Hand-over note: rental firm, two-iron soldering robot

The customer rents bench equipment by the month to small electronics assemblers. They want a benchtop soldering robot with two irons, each with its own wire feed, that makes two joints at a time. We would build 300 a year.

- Travel: 300 mm across, 300 mm front to back, 100 mm vertical. Speed 800 mm/s level and 350 mm/s vertical.
- Load: 10 kg of fixture and boards, and a further 5 kg on the head. Fixtures bolt down with M4 on a 25 mm grid.
- The joints of a pair lie 90 to 125 mm apart and may differ 3 mm in height. No pad may see more than 5 N. Tips return to a taught point within 0.05 mm.
- Solder wire is 0.6 to 1.2 mm, fed at up to 50 mm/s, on spools 60 mm across and 40 mm wide with a 20 mm hole.
- It must carry two of their 150 W soldering stations, each 104 x 87 x 246 mm.
- Tips must be cleaned without an operator.
- It stands on a 900 x 900 mm bench under a shelf at 750 mm. Two people carry it: 60 kg at most.
- Supply: 230 V, 650 W, and air at 5 bar.

Users change monthly. They will run it into its end stops at full speed, fully loaded, and knock whatever sits near the tips. Flux smoke and solder beads are everywhere. The emergency stop must follow EN ISO 13850, with no restart until someone resets it.

They will pay about 9,000 euros, so it must cost us under 4,500 to build. We are a small aluminium milling and sheet-metal works: 20,000 euros for tooling, which rules out moulds, and two fitters with no time to shim or scrape.

The designer's answer:

## What the bench and the renters ask for

Masses below are my estimates.

- **Y:** 10 kg of load on about 3 kg of table, at 800 mm/s.
- **X:** about 10 kg of head and feeders, plus 5 kg.
- **Z:** about 2.5 kg of slide and irons, plus 5 kg: 7.5 × 9.81 = 74 N, hanging.
- **End crash:** X is worst, 0.5 × 15 × 0.8² = 4.8 J.
- **Knocks near the tips:** I take 10 N from a hand.

## What should move

A 57 mm stepper gives about 0.65 N m at 800 rpm. With a 20-tooth, 3 mm pitch pulley (60 mm a turn) that is 68 N. I spend half on acceleration and keep half for friction and lost steps. An axis must then reach 800 mm/s and stop again within 300 mm.

| Choice | Result at the brief's limits | Verdict |
|---|---|---|
| Table moves in Y, bridge fixed | 13 kg, 2.6 m/s²; 2 × 123 mm | chosen |
| Bridge moves over a fixed table | about 25 kg, 1.4 m/s²; 2 × 235 mm | never reaches speed |
| One Z slide, both irons sprung | X moves 15 kg; 2 × 141 mm | chosen |
| Two Z slides | about 3 kg more; 2 × 169 mm | too slow, and a further drive to pay for |
| Belt | 800 rpm, open-loop stepper | chosen |
| Screw of 20 mm lead | 2,400 rpm, needs servos | loses on the price aim |

The moving table costs bench depth, which the 900 mm allows.

## One drive, used three times

Y, X and Z share pulley, 15 mm belt, idler, tensioner, belt clamp and home sensor. At 6,400 steps a turn, a step is 60 / 6,400 = 0.0094 mm.

- **Z:** 0.9 N m at 350 rpm gives 94 N against 74 N. The 20 N left allows 2.7 m/s²; half of that reaches speed in 46 mm. The 2 N m power-off brake holds 209 N at the belt.
- **Guides:** two 15 mm rails in Y, two 12 mm rails each in X and Z, with four blocks an axis. The overhung head loads each X block with about 14 N m / 48 mm / 2 = 150 N, small for this size.
- **Stops:** two polyurethane buffers on each carriage end give about 390 N/mm together. X stops in √(2 × 4,800 / 390) = 5.0 mm. The sensor stands 7 mm clear, and the blocks keep about 1 mm of rail.

## A frame that sets itself straight

The fitters can't shim, so machining does the aligning. Both rail pockets of a bed are milled in one holding, and each rail is pushed against its pocket's wall. Dowels place posts, beam, cross members, Y bed and column. The bridge beam and the column share one extrusion die; nine dies serve the whole machine. Hollow sections also keep it light enough for two people. The posts carry the harness inside and the soldering stations outside.

## Two tips on one stroke

The column is covered against flux, but for a gap of 1 mm round the 12 mm shaft that leaves it and carries the crossbar. The rated 5 kg at the irons bends the shaft with 49 N × 79 mm; at the cross-pin hole that is 3,870 / 158 = 25 MPa. Sideways, its 152.5 mm free length gives 3 × 205,000 × 1,008 / 152.5³ = 175 N/mm at the lower clamp and far less at the tips, so the head needs a moment to settle.

Each iron slides along the crossbar on a 12 mm rail and is locked by a thumb screw. It also floats 4 mm on its own 9 mm rail. Its weight of about 2.9 N plus a 0.19 N/mm spring, compressed 2 to 6 mm, presses the pad with 3.3 to 4.0 N.

The wire needle hangs from a ring that turns round the iron, so it can be aimed from the left, the right or the front.

## Pushing soft wire

The feeders ride on the column, so their PTFE tubes flex with Z but not with X. A grooved pulley and a hardened V wheel, both 14 mm where they drive and geared 1:1, pull the wire without skidding. The motor's 0.3 N m gives 0.3 / 0.007 = 43 N. The nip spring's 29 N acts through a 29:17 rocker and presses with up to 50 N. A screw sets the gap for the wire.

## Pieces and how they are made

| Pieces | Material | Process and what it asks |
|---|---|---|
| Base sides, front, posts, beam, column, Y bed, feeder housings | 6063-T6 | extruded; constant section, with seats, slots and holes machined after sawing |
| Table, carriages, crossbar, shaft clamps, feeder walls | 6061-T6 | milled in few holdings |
| Iron holders, idlers | 6061-T6 | turned; fits in one chucking |
| Column cover, feeder lids | 5052-H32 | laser, bent |
| Bottom plate | S235 | laser, 5 mm thick to take threads |
| Station cases, cleaner boxes | DC01 | laser, bent, painted |
| Decks, cleaner trays | 304 | laser; trays bent |
| Needle rods, swivels, wire pulleys | 303 | bright bar, turned or sawn |
| Clamp rings; blade gears | brass C360 | milled; turned and hobbed |
| Head shaft | C45 | ground, hard chromed |
| V wheels | O1 | turned, hardened, ground |

Guides, motors, drivers, motion card, supply, irons, drag chain and pendant are bought.

## Stop, leads and air

The stop button opens two relays in series that feed drivers, brake and air valve. The stations have their own mains feed, and if that stayed on, the brake could hold a heated tip down on a board. So the stop also opens two relays in series in that feed, which sit behind the power supply, and the irons cool. Only the reset button brings all four back. A tip that cooled in its joint is by then frozen to the pad, and Z could pull at it with 94 − 74 = 20 N or more. So after a reset the card must keep Z still until the irons have melted the solder again.

Head leads climb the left post and cross in a 24-link drag chain. Air jets clean the tips in two boxes at the back of the table. A wet sponge would need someone to wet it.

## Build and service

Base, cross members and electrics come first, then posts and beam. The harness is drawn through before the Y bed closes the base. Each axis is built on its own bed. The idler has one flange, so a closed belt slides on sideways; a keeper follows. Column, head, feeders, irons, chain and stations come last. Cleaner trays lift out by hand. The Y belt's jack screw is reached only with the front profile off.

## Check against the brief

- **Travel:** partly missed. The axes run 300 / 300 / 100 mm, but with the tips down the cleaning boxes leave only about 170 mm of the table's depth. The boxes must move to the base, one on each side of the table, and rise only to clean the tips in turn, or they would block X instead; room for wide fixtures, and for the lifts above power supply and drivers, has to be worked out.
- **M4 grid:** met, 25 mm pitch.
- **Speeds, loads:** to be tested, as they rest on the motors' estimated torque at speed. Two full spools add about 1 kg to X and use up its slack; Z has little to spare at 5 kg.
- **Pair spacing:** partly missed. The irons can be set from 90 to 125 mm, but below about 110 mm both tips no longer fit the cleaning boxes together and need cleaning by hand. Boxes beside the table cure this too: at 90 mm a tip still reaches 150 + 45 − 133 = 62 mm past the table's edge.
- **Height difference, pad force:** 4 mm and 4.0 N at rest; lead drag to be tested. The iron's 0.3 kg also strikes the pad, so Z must slow down before touching, to a speed still to be worked out.
- **Return within 0.05 mm:** to be tested. There are no encoders, so lost steps show only at the next homing, which the card must therefore run before each board.
- **Wire and feed:** 0.6 to 1.2 mm at 50 mm/s. The 50 N nip loads the motor shaft 16 mm from its face. Motors of this size usually take 28 N at 20 mm, so the roller needs a second bearing at its free end; to be tested with it.
- **Spools:** they fit, but on the left feeder the motor's lead arches behind the spool and leaves about 46 mm of pin. Nothing brakes the spool yet; it needs a sprung felt pad on its rim, as the pin's 16 mm washers pass through its 20 mm hole.
- **Tip cleaning:** automatic from about 110 mm apart; its effect is to be tested.
- **Stations:** met, 104 × 87 × 246 mm in cases of 111 × 88.5 × 246.5 mm inside.
- **Size:** met without the guard, whose fit on the bench and under the shelf is to be checked. 744 mm wide, 654 mm high over a spool, under 800 mm deep with hoses at full travel.
- **Mass:** not yet shown. With the guard lifted off and the extractor apart, 52.8 kg estimated; the new shaft and the boxes' lifts are still to be added, and must keep it within 60 kg.
- **Supply:** met by calculation without the extractor. Irons of 300 W and about 200 W at 24 V (8 A for the motor rail) make 500 W, which leaves 150 W for losses and an extractor yet to be chosen; air at 5 bar.
- **End crash:** probably missed in X at full speed, where 5 kg on the head can bend the 12 mm shaft for good; otherwise to be tested. The shaft must become a thicker tube, sized for twice the stop's 390 × 5.0 / 15 = 130 m/s², as the head swings on it. Its clamps grow with it, and X and Z must still reach their speeds with the added weight.
- **Knocks:** probably missed at the wire needles. 10 N at the end of their free 20 mm gives 200 / 0.597 = 335 MPa, and soft 304 yields at about 210 MPa; they must be hard-drawn tube. The rest is to be tested.
- **Emergency stop:** reset and the irons' cut-off built in; nothing reports a weld in one of the cut-off's two relays, which must get force-guided contacts that block the reset; nor does anything tell the card that the irons are hot again, so Z's wait after a reset must be a fixed time, still to be programmed and tested; conformity to be tested.
- **Cost, tooling:** not costed; pieces, nine dies and fitting hours for 300 a year must be priced before release. Belts, open-loop steppers, one Z drive and the shared die serve them.

Other weak spots: there is no guard or fume extraction. A guard with an interlocked door must keep hands from the moving table and hot tips, and an extractor must take the smoke. Only 60 − 52.8 = 7.2 kg is left, so the guard must lift off for carrying and the extractor stand apart. The X cover strip is that axis's only seal, and Y's cover stands 14 mm above the decks; both need brush strips against flux and solder beads. Tips clear the cleaner walls by 10 mm only in the top 16 mm of the stroke, so taught limits must protect them.

Not yet in the model:

- **Guard, extractor:** no release without them, as people could be hurt.
- **Head shaft, cleaning boxes:** no release either, as the brief's crash, travel and cleaning hang on them.
- **Second roller bearings, spool brakes, hard-drawn needles, force-guided relays, brush strips:** to be added before the tests.

design.py (build123d, millimetres) builds the pieces and their assembly, and ends with product, the parts list, where each made piece names the folder of its shop programs. Its other words: bodies: what moves as one, the first standing still; joins: how the copies of a body hold; joints: a tree, each at 0 in the pose drawn; stops: copies that meet at the end of a range; loops: pins that close a linkage; couples: gears, screws, belts and cables; springs: their two ends; cables: drawn only; order: each copy with the way it comes from, and how far; show: about six seconds of the product at work; carries: the load of its use; yearly: how many are made in a year; spec: the ratings, loads, sizes and flows of such a product; drives: what moves each axis; tools: tool points with their payload. Part 1 of 6:

FILE: design.py
"""Dual-head benchtop soldering robot: table in Y, carriage in X, one Z slide with two irons and two wire feeders."""

import math
from functools import cache

from build123d import *


UP, DOWN, RIGHT, LEFT, BACK, FRONT = (0, 0, 1), (0, 0, -1), (1, 0, 0), (-1, 0, 0), (0, 1, 0), (0, -1, 0)
BOTH = (-1, 1)
PITCH = {2: 0.4, 2.5: 0.45, 3: 0.5, 4: 0.7, 5: 0.8, 6: 1, 8: 1.25}
TAP_DRILL = {2: 1.6, 2.5: 2.05, 3: 2.5, 4: 3.3, 5: 4.2, 6: 5, 8: 6.8}
CLEARANCE = {2: 2.4, 2.5: 2.9, 3: 3.4, 4: 4.5, 5: 5.5, 6: 6.6}
COUNTERBORE = {3: 6.2, 4: 7.6, 5: 9.5}
LEAD_IN = 0.5
PRESS, SLIP, BEARING_PRESS = 0.03, 0.03, 0.01
DOWEL, DOWEL_TIGHT, DOWEL_SLIP, DOWEL_CORE, DOWEL_DEEP = (4, 12), 3.98, 4.02, 3.8, 7  # ISO 2338, pressed into one piece and a slip fit in the other

# Base
BASE_X, BASE_FRONT, BASE_BACK, BASE_BOTTOM, BASE_TOP = 234, -235, 235, 24, 119
SIDE_FRONT, SIDE_WALL, REAR_T, FLOOR_T = -200, 12, 2, 5
SIDE_BACK, SIDE_IN, FLOOR_Z = BASE_BACK - REAR_T, BASE_X - SIDE_WALL, BASE_BOTTOM + FLOOR_T
LEDGE_X, LEDGE_T, SIDE_GROOVES = 204, 6, (56, 108)
DECK_Z, DECK_T, DECK_IN, DECK_OUT, DECK_SEAM = 115, 2, 49, 218, 214
DECK_SCREW_X, DECK_SCREW_Y = 52.5, (-175, -50, 83, 208)
NOSE_TOP, NOSE_BOTTOM, FASCIA_BACK, PLINTH_Y, FRONT_WALL = 101, 57, -208, -228, 3
FRONT_PORTS = [(-203.5, 115), (-231.5, 91), (-204, 27.5)]
CAP_T, CAP_BACK, CAP_SCREWS = 2, -178, [(-189, 40), (-189, 98)]
CROSS_Y, CROSS_W, CROSS_FLANGE, CROSS_WEB = (-140, 140), 24, 11, 8
CROSS_BOTTOM, CROSS_TOP = FLOOR_Z + LEDGE_T, 86
CROSS_PORTS = (CROSS_BOTTOM + CROSS_FLANGE / 2, CROSS_TOP - CROSS_FLANGE / 2)
CROSS_DOWEL, BED_DOWEL_Y = (-8, 66), 8
CROSS_WAYS, CROSS_WAY_Z, CROSS_WAY = (-165, -75, 75, 165), 60.5, (60, 26)
FLOOR_SCREWS = [(s * 214, y) for s in BOTH for y in (-180, -50, 80, 210)]
FEET, SOLE_T = [(sx * 185, y) for sx in BOTH for y in (-185, 195)], 5
REAR_SCREWS = [(s * (BASE_X - SIDE_WALL / 2), z) for s in BOTH for z in (33, 112)]
FASCIA_TILT = math.degrees(math.atan2(BASE_TOP - NOSE_TOP, FASCIA_BACK - BASE_FRONT))
FASCIA = Plane((0, (BASE_FRONT + FASCIA_BACK) / 2, (NOSE_TOP + BASE_TOP) / 2)).rotated((FASCIA_TILT, 0, 0))
BUTTON_X = [-26.5 + 42 * k for k in range(6)]
STOP_X = BUTTON_X.pop(4)
BUTTON_HOLE = 16.2
KEYPAD_X, DISPLAY_AT, DISPLAY, KEYPAD_TAIL_AT, KEYPAD_TAIL = -109, (-28, 4.5), (26, 7), (18, 0), (20, 5)
ROCKER_X, ROCKER_Z, ROCKER_HOLE = (70, 145.5), 40, (22, 19)
DSUB_AT, DSUB_HOLE, DSUB_PITCH = (-157, 39), (18, 10), 25  # DE-9

# Electrics in the base
SUPPLY_AT, SUPPLY_HOLES = (-145, -10), (50, 150)
CARD_AT, CARD_HOLES = (-25, -42), (84, 142)
BOARD_AT, BOARD, BOARD_HOLES, BOARD_T, BOARD_LIFT = (-25, 82), (110, 80), (102, 72), 1.6, 8
BOARD_IN, BOARD_IRONS, BOARD_MOTORS, BOARD_CARD = (-48, -2), (-48, 20), [(48, 10), (48, -6)], (20, 35)
BOARD_STOP, BOARD_ENABLE, BOARD_RESET = ((x, -35) for x in (-32, -20, -8))
BOARD_VALVE, BOARD_BRAKE, BOARD_FAN = ((x, 35) for x in (-32, -20, -8))
DRIVER_AT, DRIVER_HOLES = [(76, 62), (160, -62), (76, -62)], 112
FEED_DRIVER_AT, FEED_DRIVER_HOLES = [(159, 32), (159, 92)], 79
VALVE_AT, VALVE_HOLES = (-85, 192), 30
RELAY_AT, RELAY_HOLES, RELAY_H = [(-120, 112), (-176, 112)], 34, 28  # in series in the soldering stations' mains feed
EARTH_AT, REAR_EARTH, FRONT_EARTH, CASE_EARTH = [(-130, 170), (-124, 190), (-108, 162)], (-165, 97), (-60, -216.5), (70, 11)
STRAP_AT, MAINS_CLIPS = (200, 222), (-100, 100)
BOND_AT, CROSS_BOND_X, TABLE_BOND = [(170, 185), (-40, 190)], 120, (-75, 106)
TOOTHED_WASHER, BED_WASHER, EARTH_TAG = (8, 4.3, 0.5), (10, 5.3, 0.6), (9, 4.3, 0.8)
VENTS = [(x, -172) for x in range(-120, 121, 12)]
FAN_AT, FAN_HOLES = (125, 72), 50
INLET_AT, INLET_HOLE, INLET_PITCH = (-160, 55), (28, 32), 36  # IEC 60320 C14
IO_AT, IO_HOLE, IO_PITCH = (62, 50), (40, 10), 47  # DB-25
USB_AT, USB_HOLE, USB_PITCH = (62, 72), (14, 12), 29  # USB B
REGULATOR_AT, REGULATOR_PITCH = (-118, 88), 34
GROMMET_HOLE, LEAD_HOLE, GROMMET_AT = 16, 9, [(-85, 46), (-52, 46)]
GLAND_X, GLAND_Z, GLAND_HOLE, GLAND_WAYS = 202, 72, 20.3, 6  # M20

# One belt drive serves all three axes. Its frame: X along the travel, Z = 0 the underside of the carriage.
TROUGH, TROUGH_Z, BED_BACK, SEAT_T = 14, -29, -35, 6
RAIL_SHOULDER, RAIL_ROOM, RAIL_CORNER = 1.5, 1, 4.5  # each rail lies in a milled pocket, against its -Y wall
BELT_W, BELT_T, BELT_Z, BELT_PITCH, PULLEY_TEETH = 15, 1.2, -19.5, 3, 20
PULLEY_D = round(PULLEY_TEETH * BELT_PITCH / math.pi - 0.76, 2)
PULLEY_FLANGE, PULLEY_W, PULLEY_SCREW_Z = 22, 16, -30.7
MOTOR_SQUARE, MOTOR_LONG, MOTOR_FLANGE, MOTOR_PILOT, MOTOR_HOLES, MOTOR_SHAFT = 56.4, 56, 5, 38.1, 47.14, 8  # NEMA 23
PULLEY_WAY, PILOT_SEAT, PILOT_DEEP = 24, 38.2, 2
IDLER_BEARING, IDLER_SHOULDER, IDLER_PIN, IDLER_PIN_HEAD = (5, 13, 4), 2, 7, (9, 1.5)  # 695
IDLER_D, KEEPER_D, KEEPER_T, IDLER_WASHER = 16, 19, 1, (7, 3.2, 0.5)  # the idler runs under the tips of the belt's teeth, so that both runs lie parallel
TENSIONER, TENSIONER_HOLES, TENSION_WAY, TENSION_WASHER = (44, 16, 6), 24, 4, (9, 4.3, 0.8)
IDLER_SLOT, TENSIONER_SLOT = ((w + TENSION_WAY, w) for w in (IDLER_PIN + 0.5, CLEARANCE[4]))
BELT_GROOVE, BELT_GROOVE_END, BELT_GROOVES = (1.5, 1.2), -11, [k * BELT_PITCH for k in range(-2, 3)]  # teeth of 1.8 wedge in them without play
CLAMP_L, CLAMP_HEAD, CLAMP_BACK, CLAMP_LOW, CLAMP_PLATE_T = 16, 9, -7, -26, 2.5
BELT_SQUEEZE = 0.2
CLAMP_FACE = PULLEY_D / 2 + BELT_T - BELT_SQUEEZE
CLAMP_MOUNTS = [(s * 4, -3) for s in BOTH]
CLAMP_SCREWS = [(s * 4, -4.7) for s in BOTH]
FLAG_T, FLAG, FLAG_SCREWS = 1, (27, 11), [(s * 4, BELT_Z) for s in BOTH]
SENSOR_SCREWS, SENSOR_LEAD, SENSOR_BASE, SENSOR_WAY = [(-4.5, -4), (-13.5, -4)], (-14, 3.5), 2.5, 4.5
# Two buffers on each end of a carriage give 390 N/mm: they stop the loaded table from 800 mm/s (4.1 J) in 4.6 mm. Rails and sensor leave room for that.
BUFFER_D, BUFFER_H, BUFFER_STUD, BUFFER_V, BUFFER_Z, SENSOR_GAP = 10, 12, 6, 10, 3, 7
OVERTRAVEL = 1
# Miniature guides: rail width, rail height, hole pitch, counterbore depth, height over all, block width, block length, holes along, holes across, their depth
MGN9C = (9, 6.5, 20, 3.5, 10, 20, 28.9, 10, 15, 3)
MGN12C = (12, 8, 25, 4.5, 13, 27, 34.7, 15, 20, 3.5)
MGN15C = (15, 10, 40, 4.5, 16, 32, 42.1, 20, 25, 4)
CARRIAGE_T, CARRIAGE_L, BLOCK_SINK, CLAMP_SINK = 8, 88, 3, 3.5

# Y axis
Y_TRAVEL, Y_MID, Y_LEVEL, TABLE_Y = 300, 16, 121, 35
Y_HALF, Y_RAIL_V, Y_RAIL, Y_BLOCK_U, Y_MOTOR, Y_IDLER = 216, 31, 402, 23, 185, -193
Y_BED_V, Y_LIP, Y_FOOT, Y_FOOT_SCREW = 57, 48, 69, 63
Y_COVER_W, Y_COVER_TOP, Y_COVER_T, Y_COVER_RIB = 100, 18, 2.5, (7, 8)
Y_FLUTE, Y_FLUTES = (1.5, 0.5), [28 + 4.5 * k for k in range(4)]
Y_END_T, Y_END_PLATE_T, Y_END_BOLT = 10, 3, 24
Y_COVER_SCREWS = [(s * 46.5, 14) for s in BOTH]
Y_END_SCREWS = [(s * 37, 4.5) for s in BOTH]
SADDLE_W, SADDLE_RISER, SADDLE_H, TABLE_SCREWS = 124, 10, 24, (114, 64)
TABLE, TABLE_CORNER, GRID, GRID_COUNT, GRID_Y = (266, 230, 10), 2, 25, (10, 7), -25
TABLE_TOP = Y_LEVEL + SADDLE_H + TABLE[2]

# Bridge and X axis
POST_W, POST_FRONT, POST_BOTTOM, POST_TOP, POST_WALLS = 24, 170, 30, 500, (6, 4, 7)
POST_SCREWS = [(y, z) for y in (186, 219) for z in (45, 100)]
POST_MID = (POST_FRONT + BASE_BACK) / 2
POST_DOWELS, BEAM_DOWELS = [(POST_MID, z) for z in (41, 101)], [(s * 16, -31.5) for s in BOTH]
POST_WAY, POST_WAY_Z, POST_EXIT_Z = (18, 40), 73, 470
POST_CAP_T, POST_CAP_SCREWS = 2, (173.5, 231.5)
X_TRAVEL, X_LEVEL, BEAM_Z, COLUMN_X = 300, 179, 458, -22
BEAM_W, BEAM_FLANGE, BEAM_RIB, BEAM_RAIL_V, BEAM_PORT_V, BEAM_PORTS = 82, 3, 10, 24, 35.5, (-18, -29.5)
X_RAIL, BLOCK_U, X_MOTOR, X_IDLER = 402, 26.5, 203, -187  # the idler leaves 25 mm for a key between its jack screw and the post
X_CARRIAGE_W, X_RISER_V, X_RISER_H, X_BOLT_V, X_NOTCH, X_TONGUE = 106, 38, 15, 47.5, 20, 32
COLUMN_DOWELS = [(s * 22, s * X_BOLT_V) for s in BOTH]
STRIP, STRIP_SCREWS, STRIP_LINES, STRIP_SINK = (507, 66, 4), (498, 26), 23, 2

# Column and Z axis
Z_TRAVEL, Z_MID, Z_POSE = 100, 492, -1.5
Z_LEVEL = X_LEVEL - X_RISER_H + BED_BACK
COLUMN_BOTTOM, COLUMN_TOP, COLUMN_FRONT, COLUMN_END_T, COLUMN_COVER_T, COLUMN_CORNER = 376, 617, 86, 8, 1.5, 10
COLUMN_COVER_SCREWS, COLUMN_PORT = (101, 119), -24
Z_BODY = (COLUMN_BOTTOM + COLUMN_END_T - Z_MID, COLUMN_TOP - COLUMN_END_T - Z_MID)
Z_RAIL, Z_MOTOR, Z_IDLER, Z_SLIDE_W = 202, 86, -91, 76
SHAFT_D, SHAFT_Y, SHAFT_BOTTOM, SHAFT_WAY = 12, 105, 298, 14
HUB_W, HUB_BACK, HUB_SLIT, HUB_SLIT_ROOT, HUB_PINCH_Y, HUB_PINCH_PITCH = 28, 14, 2, -12, 9.5, 8
SLIDE_HUB_H, SLIDE_HUB_AXIS, CLIP_Z = 32, Z_LEVEL - CARRIAGE_T - SHAFT_Y, 397
SLIDE_HUB_BOLTS = [(s * 10, z) for s in BOTH for z in (5, 27)]
SLIDE_HUB_DOWELS = [(s * 10, SLIDE_HUB_H / 2) for s in BOTH]
SHAFT_TOP = Z_MID + Z_POSE + SLIDE_HUB_H / 2

# Head
BAR, BAR_Z, BAR_RAIL, BAR_RAIL_Z, BAR_PIN_Z = (188, 10, 36), 326, 175, 333, 344
BAR_FRONT = COLUMN_FRONT - 2 - BAR[1]  # the crossbar rises in front of the column's cover
HEAD_HUB_Z, HEAD_HUB_H, HEAD_HUB_NOSE, BAR_BOLTS, BAR_BOLT_SINK, BAR_DOWELS = 306, 16, 1.5, 10, 5, 21
INDEX, INDEX_Z, INDEX_PITCH, INDEX_SCREWS = (175, 7, 3), 357.5, 5, (-82.5, -32.5, 32.5, 82.5)
INDEX_SINK, LOCK_L = 5, 35
END_STOP, END_STOP_SCREWS = (6, 9), (331, 357)
IRON_X = (-70.5, 64)
SLIDER_X, SLIDER_Z, SLIDER_T, SLIDER_LUG, LOCK_X = (-13, 19), (301, 376), 6, (12, 18, 5), 14.5
SLIDER_BACK = BAR_FRONT - MGN12C[4]
FLOAT_RAIL, FLOAT_RAIL_Z, FLOAT_BLOCK_Z, FLOAT = 50, 340, 344, 4
BRACKET_W, BRACKET_T, BRACKET_BOTTOM, SPRING_SEAT, SPRING_NOTCH = 24, 7, 300, 356, 8
BRACKET_BACK = SLIDER_BACK - SLIDER_T - MGN9C[4]
# 0.19 N/mm: with the iron's own 2.9 N, the tip presses with 3.3 N at first touch and 4 N at the end of its float.
SPRING_D, SPRING_WIRE, SPRING_FREE, SPRING_COILS, SPRING_GUIDE = 5.5, 0.4, 17, 9, (4, 20, 3, 7, 7)
SPRING_FITTED = SLIDER_Z[1] - SLIDER_LUG[2] - SPRING_SEAT
HOLDER_D, HOLDER_FLAT, HOLDER_Z, COLLAR_D, COLLAR_TOP, HOLDER_BORE = 26, 12, (279, 335), 33, 297, 14
COLLAR_PLATE, COLLAR_SCREWS = (35, 1), 26
HOLDER_FLAT_Z, HOLDER_BOLTS, HOLDER_SET_SCREWS = 299, (308, 324), ((180, 319), (225, 330), (315, 330))
IRON_Y = BRACKET_BACK - BRACKET_T - HOLDER_FLAT
TIP_Z, IRON_TOP = 205, 364
RING_D, RING_T, RING_Z, RING_ARM, ROD_X, RING_PINCH_X, RING_SLIT, RING_SLIT_END = 42, 8, (282, 279), (38, 10), 28, 34, 1.5, 21
ROD_D, ROD_HOLE, ROD_GRIP, NEEDLE_ROD, NOZZLE_ROD = 4, 4.1, 4.02, 68, 45
SWIVEL_D, SWIVEL_L, SWIVEL_AXIS, LINK, LINK_T = 10, 12, 8, (20, 8), 4
NEEDLE_SET = [(253, 22, 33), (250, 0, 37)]  # set by hand: height of the upper swivel, lean of the link, slope of the needle
NEEDLE_D, NEEDLE_WALL, NEEDLE_L, OUTLET_NEEDLE_L, TUBE_D = 2, 0.3, 34, 23, 3
NEEDLE_HOLDER, OUTLET = (7, 10, 12), (10, 18, 12)  # head diameter, head length, stem length
NEEDLE_BORE, NEEDLE_DEEP, TUBE_THREAD = 2.05, 14, 6.5

# Wire feeders. Their frame: the middle of the plate's face, at the height of the rollers.
FEEDER_X, FEEDER_Y, FEEDER_Z = 82, 125, 539
FEED_PLATE, FEED_PLATE_Z = (80, 174, 5), 21
FEED_CORNERS = (71, 165)
HOUSING, HOUSING_WALL, HOUSING_BACK, HOUSING_LIP, HOUSING_BOSS = (82, 34), 3, 4, (10, 8), 8
HOUSING_BOLTS, HOUSING_BOLT_Y, HOUSING_WAY, HOUSING_LID_T, HOUSING_LEAD = 56, 19, (36, 20), 1.5, (32, 15)
BOX_X, BOX_Z, BOX_DEEP, BOX_WALL, BOX_SPLIT, LID_T = (-38, 13), (-28.5, 50), 46, 6, 25, 1.5
WALL_Z = (BOX_Z[0] + 3.5, BOX_Z[1] - 3.5)
WALL_BOLTS, LID_SCREWS, LID_LOW_SCREW = (-21.5, 40), (30, 20.5), -8
LID_NOTCH, LID_HOLE, LID_LEAD = (-11.5, 10, -15), (2, -20), (-24, -20)
TERMINAL_BOX, TERMINAL_Z, TERMINAL_BOLTS, CATCH = (50, 27, 16), -43, 30, (9, 12)
FEED_MOTOR, FEED_MOTOR_HOLES, FEED_PILOT, FEED_SHAFT, ROLLER_Y = (42.3, 38), 31, 22, 5, -23.5  # NEMA 17
# Groove and blade have one diameter and their gears one size, so both run at the wire's speed. The nip is set from 0.4 (wire of 0.6) to 0.8 (wire of 1.2);
# the contact ratio is then 1.53 to 1.08.
MODULE, TEETH, GEAR_W, GEAR_X, BACKLASH, NIP_D = 0.8, 18, 3.5, 13.5, 0.08, 14
BLADE_Y = ROLLER_Y - MODULE * TEETH
WIRE_X, WIRE_Y, WIRE_PULLEY, GROOVE_R, ROLLER_L, ROLLER_SCREW, ROLLER_TURN = 23, -31, (15.2, 4), 0.65, 12, 5.4, 35
WHEEL_HUB, WHEEL_SEAT = 12, 11
BLADE_T, BLADE_BEARING, BLADE_GEAR_L, BLADE_PIN, BLADE_PIN_HEAD = 1.5, (4, 9, 4), 12.5, 5.5, (7.5, 1.5)
ENTRY, ENTRY_Z, ENTRY_SCREWS = (15, 38), (12, 42), (19, 35.5)
EXIT, EXIT_Z = (14, 38), (-26, -10)
# The blade's carrier rocks on the side of the entry guide
PIVOT, PIVOT_SCREW, CARRIER_PLAY, NIP_OPEN = (-25.5, 17), (5, 6, 4, 7, 9), 0.1, 3.4
PIVOT_X, CARRIER_T = WIRE_X + ENTRY[0] / 2, PIVOT_SCREW[1] - CARRIER_PLAY
CARRIER_NOSE, CARRIER_FOOT, CARRIER_TAIL, CARRIER_HEEL_Z, DEPTH_SCREW_Z, DEPTH_SCREW_L = (-45, 8), (-6, -13, -19), (-16, -24, 51), 38, -15, 16
# 4.9 N/mm and 29 N at the tail: 50 N on the wire
NIP_SPRING_D, NIP_SPRING_WIRE, NIP_SPRING_FREE, NIP_SPRING_COILS, NIP_SPRING_Z, NIP_SPRING_SINK = 6, 0.9, 24, 10, 46, 2
NIP_SPRING_FITTED = NIP_SPRING_SINK - CARRIER_TAIL[0]
GUIDE_BOLT_EDGE = 4
SPOOL_AT, SPOOL_PIN, SPOOL_WASHER = (6, 90), (10, 64), (16, 4)

# Drag chain
CHAIN_PITCH, CHAIN_H, CHAIN_W, CHAIN_Y, CHAIN_BEND_X, CHAIN_STEP, CHAIN_MOST = 20, 17, 24, 199, 123, 30, 36
CHAIN_LOWER, CHAIN_UPPER, CHAIN_LIFTING = 14, 4, 4
CHAIN_END_HOLES = [(13, s * 4) for s in BOTH]
CHAIN_HEADINGS = [0] * CHAIN_LOWER + [CHAIN_STEP * (k + 0.5) for k in range(180 // CHAIN_STEP)] + [180] * CHAIN_UPPER
CHAIN_PINS = [Vector(CHAIN_BEND_X - CHAIN_LOWER * CHAIN_PITCH, CHAIN_Y, BEAM_Z + BEAM_W / 2 + CHAIN_H / 2)]
for heading in CHAIN_HEADINGS:
    CHAIN_PINS.append(CHAIN_PINS[-1] + Vector(CHAIN_PITCH, 0, 0).rotate(Axis.Y, -heading))
CHAIN_BRACKET, CHAIN_BRACKET_T, CHAIN_BRACKET_X, CHAIN_BRACKET_SCREWS = (18, 46, 34), 3, 31, (608, 620)

# Tip cleaners on the table
CLEANER_X, CLEANER_Y, CLEANER, CLEANER_T = (-91, 68), 65, (98, 37, 75), 1.5
CLEANER_NOTCH, CLEANER_FOOT, CLEANER_SCREW_X, CLEANER_STUD_X = (16, 49), 11, 55, -25
TRAY_X, TRAY_Y, TRAY_T, TRAY_LIP = (-45.5, 47), (2.3, 34.7), 1.5, 12
NOZZLE_BRACKET, NOZZLE_BOLTS, NOZZLE_BOLT_Z, NOZZLE_ROD_X = (28, 9, 9, 18), 10, 41, 20.5
NOZZLE_Z, NOZZLE_DIP, NOZZLE, CROSS_CLAMP, CROSS_CLAMP_HOLES = 69, 10, (6, 2, 40, 12), (10, 21), (6, 13.5)
NOZZLE_HEAD = (9, 9)
MANIFOLD, MANIFOLD_AT, MANIFOLD_PORT, MANIFOLD_BOLTS = (80, 12, 20), (-91, 109), 14, 60

# Temperature controllers and pendant
CASE, CASE_T, CASE_FRONT, CASE_BOTTOM, WINDOW, WINDOW_Z = (114, 90, 248), 1.5, 145, 1, (99, 221), 113.5
CASE_X = BASE_X + POST_W + CASE[0] / 2
CASE_BOLTS, CASE_TOP_SCREWS = (135, 215), [(s * 14, 30) for s in BOTH]
PEG_AT, PENDANT_LOOP, STUD_L, PENDANT_DEEP = (38, 228), 3.5, 10, 30
PEG, PEG_T, PEG_LIP = (9, 25, 9), 1.5, 5
MAINS_SOCKET_Z, MAINS_NOSE, IRON_NOSE, PLUG_L = 39, (23, 15.5, 16), (16, 8), 28  # IEC 60320 C13 and GX16


def seat(point, out):
    """The place of a screw or hole: on the face at point, its Z pointing out of the face."""
    return Plane(point, z_dir=out).location


def grid(along, across, at=(0, 0)):
    """The corners of a rectangle of holes."""
    return [(at[0] + a * along / 2, at[1] + b * across / 2) for a in BOTH for b in BOTH]


def on_z(z, spots):
    return [(x, y, z) for x, y in spots]


def on_y(y, spots):
    return [(x, y, z) for x, z in spots]


def on_x(x, spots):
    return [(x, y, z) for y, z in spots]


def pair(pitch, at=(0, 0)):
    return [(at[0] + s * pitch / 2, at[1]) for s in BOTH]


def rail_holes(guide, length):
    count = int((length - 10) // guide[2]) + 1
    return [(k - (count - 1) / 2) * guide[2] for k in range(count)]


def block_holes(guide, centres):
    return [spot for centre in centres for spot in grid(guide[7], guide[8], centre)]


class Drive:
    """Where the guides, the belt and the stops of one axis lie. ends: the faces that the carriage's buffers strike."""

    def __init__(self, frame, pose, travel, ends, guide, rail, rail_v, blocks, motor, idler):
        self.frame, self.pose, self.guide, self.rail, self.rail_v, self.motor, self.idler = frame.location, pose, guide, rail, rail_v, motor, idler
        self.carriage = self.frame * Pos(pose, 0, 0)
        self.direction, self.normal, self.seat = frame.x_dir, frame.z_dir, -guide[4]
        self.half = travel / 2 + OVERTRAVEL
        self.blocks = [(u, s * rail_v) for s in BOTH for u in blocks]
        self.land = self.seat + RAIL_SHOULDER
        self.pocket, self.pockets = (rail + 2 * RAIL_CORNER, guide[0] + RAIL_ROOM), [(0, s * rail_v + RAIL_ROOM / 2) for s in BOTH]
        self.span = [end - s * (self.half + BUFFER_H) for s, end in zip(BOTH, ends)]
        self.buffers = [((s, 0, 0), [(u, t * BUFFER_V, BUFFER_Z) for t in BOTH]) for s, u in zip(BOTH, self.span)]
        self.rail_screws = [(u, s * rail_v) for s in BOTH for u in rail_holes(guide, rail)]
        self.sensor = self.half + CLAMP_L / 2 + SENSOR_GAP
        self.sensor_screws = [(self.sensor + u, v) for u, v in SENSOR_SCREWS]


Y_DRIVE = Drive(Plane((0, Y_MID, Y_LEVEL), BACK, UP), TABLE_Y - Y_MID, Y_TRAVEL, (Y_END_T - Y_HALF, Y_HALF - Y_END_T), MGN15C, Y_RAIL, Y_RAIL_V, (-Y_BLOCK_U, Y_BLOCK_U), Y_MOTOR, Y_IDLER)
X_DRIVE = Drive(Plane((0, X_LEVEL, BEAM_Z), RIGHT, FRONT), COLUMN_X, X_TRAVEL, (-BASE_X, BASE_X), MGN12C, X_RAIL, BEAM_RAIL_V, (-BLOCK_U, BLOCK_U), X_MOTOR, X_IDLER)
Z_DRIVE = Drive(Plane((COLUMN_X, Z_LEVEL, Z_MID), UP, FRONT), Z_POSE, Z_TRAVEL, Z_BODY, MGN12C, Z_RAIL, BEAM_RAIL_V, (-BLOCK_U, BLOCK_U), Z_MOTOR, Z_IDLER)
DRIVES = (Y_DRIVE, X_DRIVE, Z_DRIVE)


# Features. Each acts on the part that is being built.

HANGING = (Align.CENTER, Align.CENTER, Align.MAX)
STANDING = (Align.CENTER, Align.CENTER, Align.MIN)


def hole(d, out, points, depth):
    with Locations(*[seat(p, out) for p in points]):
        Cylinder(d / 2, depth, align=HANGING, mode=Mode.SUBTRACT)


def blind(d, out, points, depth):
    """A drilled hole that ends in the drill's point."""
    hole(d, out, points, depth)
    with Locations(*[seat(p, out) * Pos(0, 0, -depth) * Rot(180, 0, 0) for p in points]):
        Cone(d / 2, 0, 0.3 * d, align=STANDING, mode=Mode.SUBTRACT)


def tapped(m, out, points, depth, through=False):
    """A blind hole has a pitch more thread for the tap's lead, and is drilled two pitches deeper still."""
    hole(m, out, points, depth if through else depth + PITCH[m])
    if not through:
        blind(TAP_DRILL[m], out, points, depth + 3 * PITCH[m])


def cleared(m, out, points, depth, sink=0):
    """A screw's clearance hole, with a counterbore of depth sink."""
    hole(CLEARANCE[m], out, points, depth)
    if sink:
        hole(COUNTERBORE[m], out, points, sink)


def reamed(d, out, points):
    """A blind seat for a dowel, drilled deeper than it is reamed."""
    hole(d, out, points, DOWEL_DEEP)
    blind(DOWEL_CORE, out, points, DOWEL_DEEP + 0.55)


def lead_in(d, out, points, size=LEAD_IN):
    with Locations(*[seat(p, out) for p in points]):
        Cone(d / 2, d / 2 + size, size, align=HANGING, mode=Mode.SUBTRACT)


def window(size, radius, plane, spots, depth):
    """Rounded rectangles, cut from the plane against its normal."""
    with BuildSketch(plane) as cut:
        with Locations(*spots):
            if radius >= min(size) / 2:
                SlotOverall(max(size), min(size), rotation=90 * (size[1] > size[0]))
            else:
                RectangleRounded(*size, radius)
    extrude(cut.sketch, amount=-depth, mode=Mode.SUBTRACT)


def block(x, y, z, mode=Mode.ADD):
    """A box between two values on each axis."""
    with Locations(tuple(sum(span) / 2 for span in (x, y, z))):
        Box(*(abs(b - a) for a, b in (x, y, z)), mode=mode)


def boss(d, out, points, height):
    with Locations(*[seat(p, out) for p in points]):
        Cylinder(d / 2, height, align=STANDING)


def pad(size, radius, plane, spots, height):
    with BuildSketch(plane) as top:
        with Locations(*spots):
            RectangleRounded(*size, radius)
    extrude(top.sketch, amount=height)


def hexagon(flats, z, height, mode=Mode.ADD):
    with BuildSketch(Plane.XY.offset(z)) as six:
        RegularPolygon(flats / 2, 6, major_radius=False)
    extrude(six.sketch, amount=height, mode=mode)


def outline(points, mode=Mode.ADD):
    """A polygon in the sketch that is being drawn."""
    turning = sum(a[0] * b[1] - a[1] * b[0] for a, b in zip(points, [*points[1:], points[0]]))
    Polygon(*(points if turning > 0 else points[::-1]), align=None, mode=mode)


def mirrored(half):
    """An outline from its right half."""
    return [*half, *[(-a, b) for a, b in reversed(half) if a]]


def revolved(profile):
    """Turns (radius, z) points about Z."""
    with BuildSketch(Plane.XZ) as half:
        outline(profile)
    revolve(half.sketch, Axis.Z)


def flange(origin, out, up, width, height, t, radius=None, wing=0):
    """A right-angled bend and its leg. origin: the middle of the line where the bend starts, on the outer face; wing widens the leg."""
    r = radius or t
    plane = Plane(origin, x_dir=out, z_dir=Vector(out).cross(Vector(up)))
    with BuildSketch(plane) as bend:
        with Locations((0, r + t)):
            Circle(r + t)
            Circle(r, mode=Mode.SUBTRACT)
        Rectangle(r + t, r + t, align=Align.MIN, mode=Mode.INTERSECT)
    extrude(bend.sketch, amount=width / 2, both=True)
    with BuildSketch(plane) as leg:
        with Locations((r, r + t)):
            Rectangle(t, height - r - t, align=Align.MIN)
    extrude(leg.sketch, amount=width / 2 + wing, both=True)


def gear_teeth():
    """An involute wheel of 20 degrees with a tooth on +X, from z = 0."""
    pitch, step = MODULE * TEETH / 2, 2 * math.pi / TEETH
    base, tip, root = pitch * math.cos(math.radians(20)), pitch + MODULE, pitch - 1.25 * MODULE
    involute = lambda r: math.tan(a := math.acos(min(base / r, 1))) - a
    half = lambda r: (math.pi * MODULE / 2 - BACKLASH) / (2 * pitch) + involute(pitch) - involute(r)
    polar = lambda r, a: (r * math.cos(a), r * math.sin(a))
    with BuildSketch() as wheel:
        with BuildLine():
            for k in range(TEETH):
                rising, falling = ([polar(r, k * step + s * half(r)) for r in (root, base, pitch, tip)] for s in BOTH)
                Line(*rising[:2])
                ThreePointArc(*rising[1:])
                Line(rising[3], falling[3])
                ThreePointArc(*falling[:0:-1])
                Polyline(falling[1], falling[0], polar(root, (k + 1) * step - half(root)))
        make_face()
    extrude(wheel.sketch, amount=GEAR_W)


def facing_front(y):
    """A sketch plane with the axes x and z, its normal toward the front."""
    return Plane.XZ.offset(-y)


def facing_back(y):
    """The same from behind: its first axis is -x."""
    return Plane((0, y, 0), LEFT, BACK)


def facing_side(x, side):
    """A sketch plane whose normal is side times +X: its first axis is side times y."""
    return Plane((x, 0, 0), (0, side, 0), (side, 0, 0))


# Base

FRONT_OUTSIDE = [(SIDE_FRONT, BASE_TOP), (FASCIA_BACK, BASE_TOP), (BASE_FRONT, NOSE_TOP), (BASE_FRONT, NOSE_BOTTOM), (PLINTH_Y, NOSE_BOTTOM), (PLINTH_Y, BASE_BOTTOM), (SIDE_FRONT, BASE_BOTTOM)]


def under_fascia(y):
    return y, NOSE_TOP + (y - BASE_FRONT) * math.tan(math.radians(FASCIA_TILT)) - FRONT_WALL / math.cos(math.radians(FASCIA_TILT))


def front_section():
    """The ribs of the screw ports leave room for a socket on the buttons' nuts."""
    rib, low, nose, plinth = 7, BASE_BOTTOM + FRONT_WALL, BASE_FRONT + FRONT_WALL, PLINTH_Y + FRONT_WALL
    step, lug = NOSE_BOTTOM + FRONT_WALL, FRONT_PORTS[1][1] - 4
    with BuildSketch(Plane.YZ) as section:
        outline([*FRONT_OUTSIDE, (SIDE_FRONT, BASE_BOTTOM + rib), (SIDE_FRONT - 8, BASE_BOTTOM + rib), (SIDE_FRONT - 8, low), (plinth, low), (plinth, step), (nose, step),
                 (nose, lug), (BASE_FRONT + rib, lug), (BASE_FRONT + rib, lug + 8), (nose, lug + 8), under_fascia(nose), under_fascia(SIDE_FRONT - rib),
                 (SIDE_FRONT - rib, BASE_TOP - 6), (SIDE_FRONT - rib + 2, BASE_TOP - 8), (SIDE_FRONT, BASE_TOP - 8)])
        fillet([v for v in section.vertices() if (v.X, v.Y) in [FRONT_OUTSIDE[k] for k in (1, 2, 3, 5)]], 1.5)
    return section.sketch


def make_front_profile():
    plinth = facing_front(PLINTH_Y)
    with BuildPart() as part:
        extrude(front_section(), amount=BASE_X, both=True)
        hole(BUTTON_HOLE, FASCIA.z_dir, [FASCIA.from_local_coords((x, 0)) for x in (*BUTTON_X, STOP_X)], FRONT_WALL)
        window(DISPLAY, 1.6, FASCIA, [(KEYPAD_X + DISPLAY_AT[0], DISPLAY_AT[1])], FRONT_WALL)
        window(KEYPAD_TAIL, 1.6, FASCIA, [(KEYPAD_X + KEYPAD_TAIL_AT[0], KEYPAD_TAIL_AT[1])], FRONT_WALL)
        window(ROCKER_HOLE, 1.6, plinth, [(x, ROCKER_Z) for x in ROCKER_X], FRONT_WALL)
        window(DSUB_HOLE, 2, plinth, [DSUB_AT], FRONT_WALL)
        cleared(3, FRONT, on_y(PLINTH_Y, pair(DSUB_PITCH, DSUB_AT)), FRONT_WALL)
        cleared(4, DOWN, on_z(BASE_BOTTOM, [FRONT_EARTH]), FRONT_WALL)
        for s in BOTH:
            tapped(3, (s, 0, 0), on_x(s * BASE_X, FRONT_PORTS), 8)
    return part.part


def make_front_cap():
    with BuildPart() as part:
        with BuildSketch(Plane.YZ) as plate:
            outline([(CAP_BACK, BASE_TOP), *FRONT_OUTSIDE[1:-1], (CAP_BACK, BASE_BOTTOM)])
            fillet(plate.vertices(), 1.5)
        extrude(amount=CAP_T)
        cleared(3, RIGHT, on_x(CAP_T, FRONT_PORTS), CAP_T)
        cleared(4, RIGHT, on_x(CAP_T, CAP_SCREWS), CAP_T)
    return part.part


def side_section(side):
    """The deck slides into the groove under its top lip."""
    slot, ledge = DECK_Z + DECK_T + 0.3, FLOOR_Z + LEDGE_T
    points = [(BASE_X, BASE_BOTTOM), (BASE_X, BASE_TOP), (DECK_SEAM, BASE_TOP), (DECK_SEAM, slot), (DECK_OUT + 0.5, slot), (DECK_OUT + 0.5, DECK_Z), (DECK_SEAM - 4, DECK_Z), (DECK_SEAM - 4, DECK_Z - 4),
              (SIDE_IN, DECK_Z - 4), (SIDE_IN, ledge), (LEDGE_X, ledge), (LEDGE_X, FLOOR_Z), (SIDE_IN, FLOOR_Z), (SIDE_IN, BASE_BOTTOM)]
    with BuildSketch(facing_front(SIDE_BACK)) as section:
        outline([(side * x, z) for x, z in points])
        with Locations(*[(side * BASE_X, z) for z in SIDE_GROOVES]):
            Rectangle(2, 4, mode=Mode.SUBTRACT)
    return section.sketch


def make_side(side):
    out, face = (side, 0, 0), side * BASE_X
    with BuildPart() as part:
        extrude(side_section(side), amount=SIDE_BACK - SIDE_FRONT)
        cleared(5, out, on_x(face, [(y, z) for y in CROSS_Y for z in CROSS_PORTS]), SIDE_WALL, sink=6)
        tapped(4, out, on_x(face, CAP_SCREWS), SIDE_WALL, through=True)
        tapped(6, out, on_x(face, POST_SCREWS), SIDE_WALL, through=True)
        hole(DOWEL_TIGHT, out, on_x(face, POST_DOWELS), SIDE_WALL)
        hole(DOWEL_SLIP, out, [(face, y + CROSS_DOWEL[0], CROSS_DOWEL[1]) for y in CROSS_Y], SIDE_WALL)
        window(POST_WAY, 6, facing_side(face, side), [(side * POST_MID, POST_WAY_Z)], SIDE_WALL)
        tapped(4, DOWN, on_z(FLOOR_Z, [p for p in FLOOR_SCREWS if p[0] * side > 0]), LEDGE_T, through=True)
        tapped(4, BACK, on_y(SIDE_BACK, [p for p in REAR_SCREWS if p[0] * side > 0]), 8)
    return part.part


def make_left_side():
    return make_side(-1)


def make_right_side():
    return make_side(1)


def cross_section():
    with BuildSketch(Plane.YZ) as section:
        with Locations((0, (CROSS_BOTTOM + CROSS_TOP) / 2)):
            Rectangle(CROSS_W, CROSS_TOP - CROSS_BOTTOM)
            with Locations((CROSS_WEB, 0)):
                Rectangle(CROSS_W, CROSS_TOP - CROSS_BOTTOM - 2 * CROSS_FLANGE, mode=Mode.SUBTRACT)
    return section.sketch


def make_cross_member():
    with BuildPart() as part:
        extrude(cross_section(), amount=SIDE_IN, both=True)
        window(CROSS_WAY, 10, facing_front(-CROSS_W / 2), [(x, CROSS_WAY_Z) for x in CROSS_WAYS], CROSS_WEB)
        tapped(5, UP, on_z(CROSS_TOP, pair(2 * Y_FOOT_SCREW)), CROSS_FLANGE, through=True)
        hole(DOWEL_TIGHT, UP, [(Y_FOOT_SCREW, BED_DOWEL_Y, CROSS_TOP)], CROSS_FLANGE)
        tapped(4, BACK, [(CROSS_BOND_X, CROSS_W / 2, CROSS_PORTS[0])], 6)
        for s in BOTH:
            tapped(5, (s, 0, 0), [(s * SIDE_IN, 0, z) for z in CROSS_PORTS], 12)
            reamed(DOWEL_TIGHT, (s, 0, 0), on_x(s * SIDE_IN, [CROSS_DOWEL]))
    return part.part


DRIVER_SCREWS = [(x, y + s * DRIVER_HOLES / 2) for x, y in DRIVER_AT for s in BOTH]
STRAP_SCREWS = pair(2 * STRAP_AT[0], (0, STRAP_AT[1]))
FEED_DRIVER_SCREWS = [p for at in FEED_DRIVER_AT for p in pair(FEED_DRIVER_HOLES, at)]
RELAY_SCREWS = [p for at in RELAY_AT for p in pair(RELAY_HOLES, at)]
BOARD_SCREWS, CARD_SCREWS, SUPPLY_SCREWS = grid(*BOARD_HOLES, BOARD_AT), grid(*CARD_HOLES, CARD_AT), grid(*SUPPLY_HOLES, SUPPLY_AT)


def make_bottom_plate():
    with BuildPart() as part:
        with BuildSketch():
            with Locations((0, (SIDE_FRONT + SIDE_BACK) / 2)):
                RectangleRounded(2 * SIDE_IN - 1, SIDE_BACK - SIDE_FRONT - 1, 2)
            with Locations(*VENTS):
                SlotOverall(36, 5, rotation=90, mode=Mode.SUBTRACT)
        extrude(amount=FLOOR_T)
        cleared(4, UP, on_z(FLOOR_T, FLOOR_SCREWS + SUPPLY_SCREWS), FLOOR_T)
        tapped(8, UP, on_z(FLOOR_T, FEET), FLOOR_T, through=True)
        tapped(4, UP, on_z(FLOOR_T, EARTH_AT + BOND_AT + STRAP_SCREWS), FLOOR_T, through=True)
        tapped(3, UP, on_z(FLOOR_T, DRIVER_SCREWS + FEED_DRIVER_SCREWS + BOARD_SCREWS + CARD_SCREWS + RELAY_SCREWS + pair(VALVE_HOLES, VALVE_AT)), FLOOR_T, through=True)
    return part.part


def make_deck():
    with BuildPart() as part:
        with BuildSketch():
            with Locations(((DECK_IN + DECK_OUT) / 2, 0)):
                RectangleRounded(DECK_OUT - DECK_IN, SIDE_BACK - SIDE_FRONT - 0.6, 1)
        extrude(amount=DECK_T)
        cleared(3, UP, [(DECK_SCREW_X, y - (SIDE_FRONT + SIDE_BACK) / 2, DECK_T) for y in DECK_SCREW_Y], DECK_T)
    return part.part


GLAND_AT = pair(2 * GLAND_X, (0, GLAND_Z))
REAR_UNIT_SCREWS = pair(IO_PITCH, IO_AT) + pair(USB_PITCH, USB_AT) + pair(INLET_PITCH, INLET_AT)


def make_rear_panel():
    face = facing_front(0)
    with BuildPart() as part:
        with BuildSketch(face):
            with Locations((0, (BASE_BOTTOM + BASE_TOP) / 2)):
                RectangleRounded(2 * BASE_X, BASE_TOP - BASE_BOTTOM, 1.5)
            for k in range(-3, 4):
                with Locations((FAN_AT[0], FAN_AT[1] + 7.5 * k)):
                    SlotOverall(round(2 * math.sqrt(28**2 - (7.5 * k) ** 2)), 5, mode=Mode.SUBTRACT)
        extrude(amount=-REAR_T)
        for size, at in ((INLET_HOLE, INLET_AT), (IO_HOLE, IO_AT), (USB_HOLE, USB_AT)):
            window(size, 1.5, face, [at], REAR_T)
        hole(GROMMET_HOLE, FRONT, on_y(0, GROMMET_AT), REAR_T)
        hole(GLAND_HOLE, FRONT, on_y(0, GLAND_AT), REAR_T)
        cleared(4, FRONT, on_y(0, REAR_SCREWS + grid(FAN_HOLES, FAN_HOLES, FAN_AT) + pair(REGULATOR_PITCH, REGULATOR_AT) + [REAR_EARTH]), REAR_T)
        cleared(3, FRONT, on_y(0, REAR_UNIT_SCREWS), REAR_T)
    return part.part


def make_relay_board():
    with BuildPart() as part:
        with BuildSketch():
            Rectangle(*BOARD)
        extrude(amount=BOARD_T)
        hole(3.2, UP, on_z(BOARD_T, grid(*BOARD_HOLES)), BOARD_T)
    return part.part


# The belt drive of all three axes


def drive_seats(drive):
    """The seats that a bed needs for its rails, motor, idler and home sensor."""
    floor = TROUGH_Z - BED_BACK
    window(drive.pocket, RAIL_CORNER, Plane.XY.offset(drive.land), drive.pockets, RAIL_SHOULDER)
    tapped(3, UP, on_z(drive.seat, drive.rail_screws), SEAT_T, through=True)
    hole(PULLEY_WAY, DOWN, [(drive.motor, 0, BED_BACK)], floor)
    hole(PILOT_SEAT, DOWN, [(drive.motor, 0, BED_BACK)], PILOT_DEEP)
    lead_in(PILOT_SEAT, DOWN, [(drive.motor, 0, BED_BACK)])
    tapped(4, DOWN, on_z(BED_BACK, grid(MOTOR_HOLES, MOTOR_HOLES, (drive.motor, 0)) + pair(TENSIONER_HOLES, (drive.idler, 0))), floor, through=True)
    window(IDLER_SLOT, IDLER_PIN, Plane.XY.offset(TROUGH_Z), [(drive.idler, 0)], floor)
    tapped(3, DOWN, on_z(BED_BACK, drive.sensor_screws), floor, through=True)
    hole(SENSOR_WAY, DOWN, [(drive.sensor + SENSOR_LEAD[0], SENSOR_LEAD[1], BED_BACK)], floor)


def carriage_seats(drive):
    """The holes for a carriage's guide blocks, belt clamp and buffers."""
    cleared(3, UP, on_z(CARRIAGE_T, block_holes(drive.guide, drive.blocks)), CARRIAGE_T, sink=BLOCK_SINK)
    cleared(3, UP, on_z(CARRIAGE_T, CLAMP_MOUNTS), CARRIAGE_T, sink=CLAMP_SINK)
    for out, spots in drive.buffers:
        tapped(3, out, spots, BUFFER_STUD + 0.5)


IDLER_RIM, IDLER_LIP, IDLER_SEAT = 1, 11, IDLER_BEARING[1] - BEARING_PRESS
IDLER_LOW = BELT_Z - PULLEY_W / 2 - IDLER_RIM
IDLER_H = PULLEY_W + 2 * IDLER_RIM
IDLER_GAP = IDLER_H - IDLER_SHOULDER - 2 * IDLER_BEARING[2]
IDLER_PROFILE = [(0, 0), (PULLEY_FLANGE / 2, 0), (PULLEY_FLANGE / 2, IDLER_RIM), (IDLER_D / 2, IDLER_RIM), (IDLER_D / 2, IDLER_H - LEAD_IN), (IDLER_D / 2 - LEAD_IN, IDLER_H), (0, IDLER_H)]
KEEPER_Z = IDLER_LOW + IDLER_H + IDLER_WASHER[2]


def make_idler():
    """Flanged on one side only, so that the closed belt slides on."""
    with BuildPart() as part:
        revolved(IDLER_PROFILE)
        hole(IDLER_LIP, UP, [(0, 0, IDLER_H)], IDLER_H)
        hole(IDLER_SEAT, UP, [(0, 0, IDLER_H)], IDLER_H - IDLER_SHOULDER)
        lead_in(IDLER_SEAT, UP, [(0, 0, IDLER_H)])
    return part.part


def make_belt_keeper():
    """Stands on the idler's pin, clear of the belt's edge and of the guide blocks, and keeps a slack belt on."""
    return make_tube(KEEPER_D, CLEARANCE[3], KEEPER_T)


def make_idler_sleeve():
    """Spaces the inner rings of the idler's bearings."""
    return make_tube(IDLER_PIN, IDLER_BEARING[0] + 0.1, IDLER_GAP)


def pin_profile(body_d, body_l, journal_d, journal_l, head):
    """A pin that is pressed in by its body, up to its head, and carries two bearings on its journal."""
    r, j, top, rim, low = (body_d + PRESS) / 2, (journal_d - 0.01) / 2, body_l + journal_l, head[0] / 2, -head[1]
    body = [(0, low), (rim - 0.3, low), (rim, low + 0.3), (rim, 0), (r, 0), (r, body_l - 0.3), (r - 0.3, body_l)]
    return [*body, (j, body_l), (j, top - 0.3), (j - 0.3, top), (0, top)]


IDLER_PIN_LOW = BED_BACK - TENSIONER[2]
IDLER_PIN_BODY = IDLER_LOW + IDLER_SHOULDER - IDLER_PIN_LOW
IDLER_PIN_PROFILE = pin_profile(IDLER_PIN, IDLER_PIN_BODY, IDLER_BEARING[0], IDLER_H - IDLER_SHOULDER, IDLER_PIN_HEAD)


def make_idler_pin():
    with BuildPart() as part:
        revolved(IDLER_PIN_PROFILE)
        tapped(3, UP, [(0, 0, IDLER_PIN_PROFILE[-1][1])], 7)
    return part.part


def make_tensioner():
    """Slides on two screws; a jack screw in its end pushes against the outer one and draws the belt tight."""
    length, width, t = TENSIONER
    with BuildPart() as part:
        with BuildSketch():
            RectangleRounded(length, width, 2)
            with Locations(*pair(TENSIONER_HOLES)):
                SlotOverall(*TENSIONER_SLOT, mode=Mode.SUBTRACT)
        extrude(amount=t)
        hole(IDLER_PIN, UP, [(0, 0, t)], t)
        lead_in(IDLER_PIN, DOWN, [(0, 0, 0)])
        tapped(3, LEFT, [(-length / 2, 0, t / 2)], (length - TENSIONER_HOLES - TENSION_WAY) / 2, through=True)
    return part.part


def make_belt_clamp():
    """Its plate squeezes the belt's back and wedges five teeth into the grooves."""
    jaw = PULLEY_D / 2
    with BuildPart() as part:
        with BuildSketch(Plane.YZ):
            outline([(CLAMP_BACK, 0), (CLAMP_FACE, 0), (CLAMP_FACE, -CLAMP_HEAD), (jaw, -CLAMP_HEAD), (jaw, CLAMP_LOW), (FLAG_T / 2, CLAMP_LOW), (FLAG_T / 2, -CLAMP_HEAD), (CLAMP_BACK, -CLAMP_HEAD)])
        extrude(amount=CLAMP_L / 2, both=True)
        window((BELT_GROOVE[0], 20), BELT_GROOVE[0], facing_back(jaw), [(x, BELT_GROOVE_END + BELT_GROOVE[0] / 2 - 10) for x in BELT_GROOVES], BELT_GROOVE[1])
        tapped(3, UP, on_z(0, CLAMP_MOUNTS), 6)
        tapped(3, BACK, on_y(CLAMP_FACE, CLAMP_SCREWS), 6.5)
        tapped(2.5, FRONT, on_y(FLAG_T / 2, FLAG_SCREWS), 5)
    return part.part


def make_clamp_plate():
    with BuildPart() as part:
        with BuildSketch(facing_front(0)):
            with Locations((0, CLAMP_LOW / 2 - 0.25)):
                RectangleRounded(CLAMP_L, -CLAMP_LOW - 0.5, 1.5)
        extrude(amount=-CLAMP_PLATE_T)
        cleared(3, FRONT, on_y(0, CLAMP_SCREWS), CLAMP_PLATE_T)
    return part.part


def make_flag():
    with BuildPart() as part:
        with BuildSketch(facing_front(0)):
            with Locations(((FLAG[0] - CLAMP_L) / 2, BELT_Z)):
                RectangleRounded(*FLAG, 1)
        extrude(amount=FLAG_T / 2, both=True)
        cleared(2.5, FRONT, on_y(-FLAG_T / 2, FLAG_SCREWS), FLAG_T)
    return part.part


# Y axis and table

DECK_LEVEL = DECK_Z - Y_LEVEL
BED_BOLTS = [(y - Y_MID, s * Y_FOOT_SCREW) for y in CROSS_Y for s in BOTH]
BED_DOWELS = [(y + BED_DOWEL_Y - Y_MID, -Y_FOOT_SCREW) for y in CROSS_Y]
END_BLOCK_BOLTS = grid(2 * Y_HALF - Y_END_T, 2 * Y_END_BOLT)
END_BLOCK_TOP = Y_COVER_TOP - Y_COVER_RIB[1]


def chambers(inner, outer, seat_z):
    """The two hollows under a bed's rail seats."""
    with Locations(*pair(inner + outer, (0, (TROUGH_Z + seat_z - SEAT_T) / 2))):
        Rectangle(outer - inner, seat_z - SEAT_T - TROUGH_Z, mode=Mode.SUBTRACT)

def y_bed_section():
    top = Y_DRIVE.land
    with BuildSketch(Plane.YZ) as section:
        outline(mirrored([(Y_FOOT, BED_BACK), (Y_FOOT, TROUGH_Z), (Y_BED_V, TROUGH_Z), (Y_BED_V, DECK_LEVEL), (Y_LIP, DECK_LEVEL), (Y_LIP, top), (TROUGH, top), (TROUGH, TROUGH_Z)]))
        chambers(TROUGH + 6, Y_LIP - 4, Y_DRIVE.seat)
    return section.sketch


def make_y_bed():
    with BuildPart() as part:
        extrude(y_bed_section(), amount=Y_HALF, both=True)
        drive_seats(Y_DRIVE)
        cleared(5, UP, on_z(TROUGH_Z, BED_BOLTS), TROUGH_Z - BED_BACK)
        hole(DOWEL_SLIP, UP, on_z(TROUGH_Z, BED_DOWELS), TROUGH_Z - BED_BACK)
        tapped(4, UP, on_z(Y_DRIVE.land, END_BLOCK_BOLTS), SEAT_T + RAIL_SHOULDER, through=True)
        tapped(3, UP, [(y - Y_MID, s * DECK_SCREW_X, DECK_LEVEL) for y in DECK_SCREW_Y for s in BOTH], 7)
    return part.part


def make_y_end_block():
    high = END_BLOCK_TOP - Y_DRIVE.land
    with BuildPart() as part:
        with BuildSketch(Plane.XY.offset(Y_DRIVE.land)):
            Rectangle(Y_END_T, 2 * Y_LIP - 1)
        extrude(amount=high)
        cleared(4, UP, [(0, s * Y_END_BOLT, END_BLOCK_TOP) for s in BOTH], high, sink=6)
        tapped(4, RIGHT, on_x(Y_END_T / 2, Y_END_SCREWS), Y_END_T, through=True)
    return part.part


def make_y_end_plate():
    low = BASE_TOP - Y_LEVEL
    with BuildPart() as part:
        with BuildSketch(Plane.YZ):
            with Locations((0, (low + Y_COVER_TOP) / 2)):
                RectangleRounded(Y_COVER_W + 2, Y_COVER_TOP - low, 1)
        extrude(amount=Y_END_PLATE_T)
        cleared(3, RIGHT, on_x(Y_END_PLATE_T, Y_COVER_SCREWS), Y_END_PLATE_T)
        cleared(4, RIGHT, on_x(Y_END_PLATE_T, Y_END_SCREWS), Y_END_PLATE_T)
    return part.part


def y_cover_section():
    edge, under = Y_COVER_W / 2, Y_COVER_TOP - Y_COVER_T
    with BuildSketch(Plane.YZ) as section:
        outline(mirrored([(edge, Y_COVER_TOP), (edge, END_BLOCK_TOP), (edge - Y_COVER_RIB[0], END_BLOCK_TOP), (edge - Y_COVER_RIB[0], under)]))
        fillet(section.vertices().group_by(Axis.Y)[-1], 1.5)
        with Locations(*[(s * v, Y_COVER_TOP) for s in BOTH for v in Y_FLUTES]):
            Rectangle(*Y_FLUTE, align=(Align.CENTER, Align.MAX), mode=Mode.SUBTRACT)
    return section.sketch


def make_y_cover():
    with BuildPart() as part:
        extrude(y_cover_section(), amount=Y_HALF, both=True)
        for s in BOTH:
            tapped(3, (s, 0, 0), on_x(s * Y_HALF, Y_COVER_SCREWS), 8)
    return part.part


def make_saddle():
    """Reaches round the cover and up to the table."""
    edge = SADDLE_W / 2
    with BuildPart() as part:
        with BuildSketch(Plane.YZ):
            outline(mirrored([(edge, 0), (edge, SADDLE_H), (edge - SADDLE_RISER, SADDLE_H), (edge - SADDLE_RISER, CARRIAGE_T)]))
        extrude(amount=Y_DRIVE.span[1], both=True)
        carriage_seats(Y_DRIVE)
        tapped(5, UP, on_z(SADDLE_H, grid(*TABLE_SCREWS[::-1])), 11)
    return part.part


CLEANER_MID = CLEANER_Y + CLEANER[1] / 2
CLEANER_SCREWS = [[(CLEANER_X[0] + CLEANER_SCREW_X, CLEANER_MID)], pair(2 * CLEANER_SCREW_X, (CLEANER_X[1], CLEANER_MID))]


def make_table():
    t = TABLE[2]
    with BuildPart() as part:
        with BuildSketch() as plate:
            Rectangle(*TABLE[:2])
            chamfer(plate.vertices(), TABLE_CORNER)
        extrude(amount=t)
        tapped(4, UP, [(p.position.X, p.position.Y + GRID_Y, t) for p in GridLocations(GRID, GRID, *GRID_COUNT).local_locations], t, through=True)
        cleared(5, UP, on_z(t, grid(*TABLE_SCREWS)), t, sink=5.5)
        tapped(4, UP, on_z(t, CLEANER_SCREWS[0] + CLEANER_SCREWS[1] + [TABLE_BOND]), t, through=True)
        cleared(4, UP, [(CLEANER_X[0] + CLEANER_STUD_X, CLEANER_MID, t)], t)
        cleared(3, UP, on_z(t, pair(MANIFOLD_BOLTS, MANIFOLD_AT)), t)
    return part.part


# Bridge and X axis

POST_OUT = BASE_X + POST_W
POST_BORE_X = (BASE_X + POST_WALLS[0] + POST_OUT - POST_WALLS[1]) / 2
BEAM_BOLTS = [(X_LEVEL - w, BEAM_Z + s * BEAM_PORT_V) for w in BEAM_PORTS for s in BOTH]
POST_EXIT, POST_EXIT_Y = (13, 45), 221.5


def post_section(side):
    inner, outer, ends = POST_WALLS
    with BuildSketch(Plane.XY.offset(POST_BOTTOM)) as section:
        with Locations((side * (BASE_X + POST_W / 2), POST_MID)):
            RectangleRounded(POST_W, BASE_BACK - POST_FRONT, 1)
        with Locations((side * POST_BORE_X, POST_MID)):
            Rectangle(POST_W - inner - outer, BASE_BACK - POST_FRONT - 2 * ends, mode=Mode.SUBTRACT)
    return section.sketch
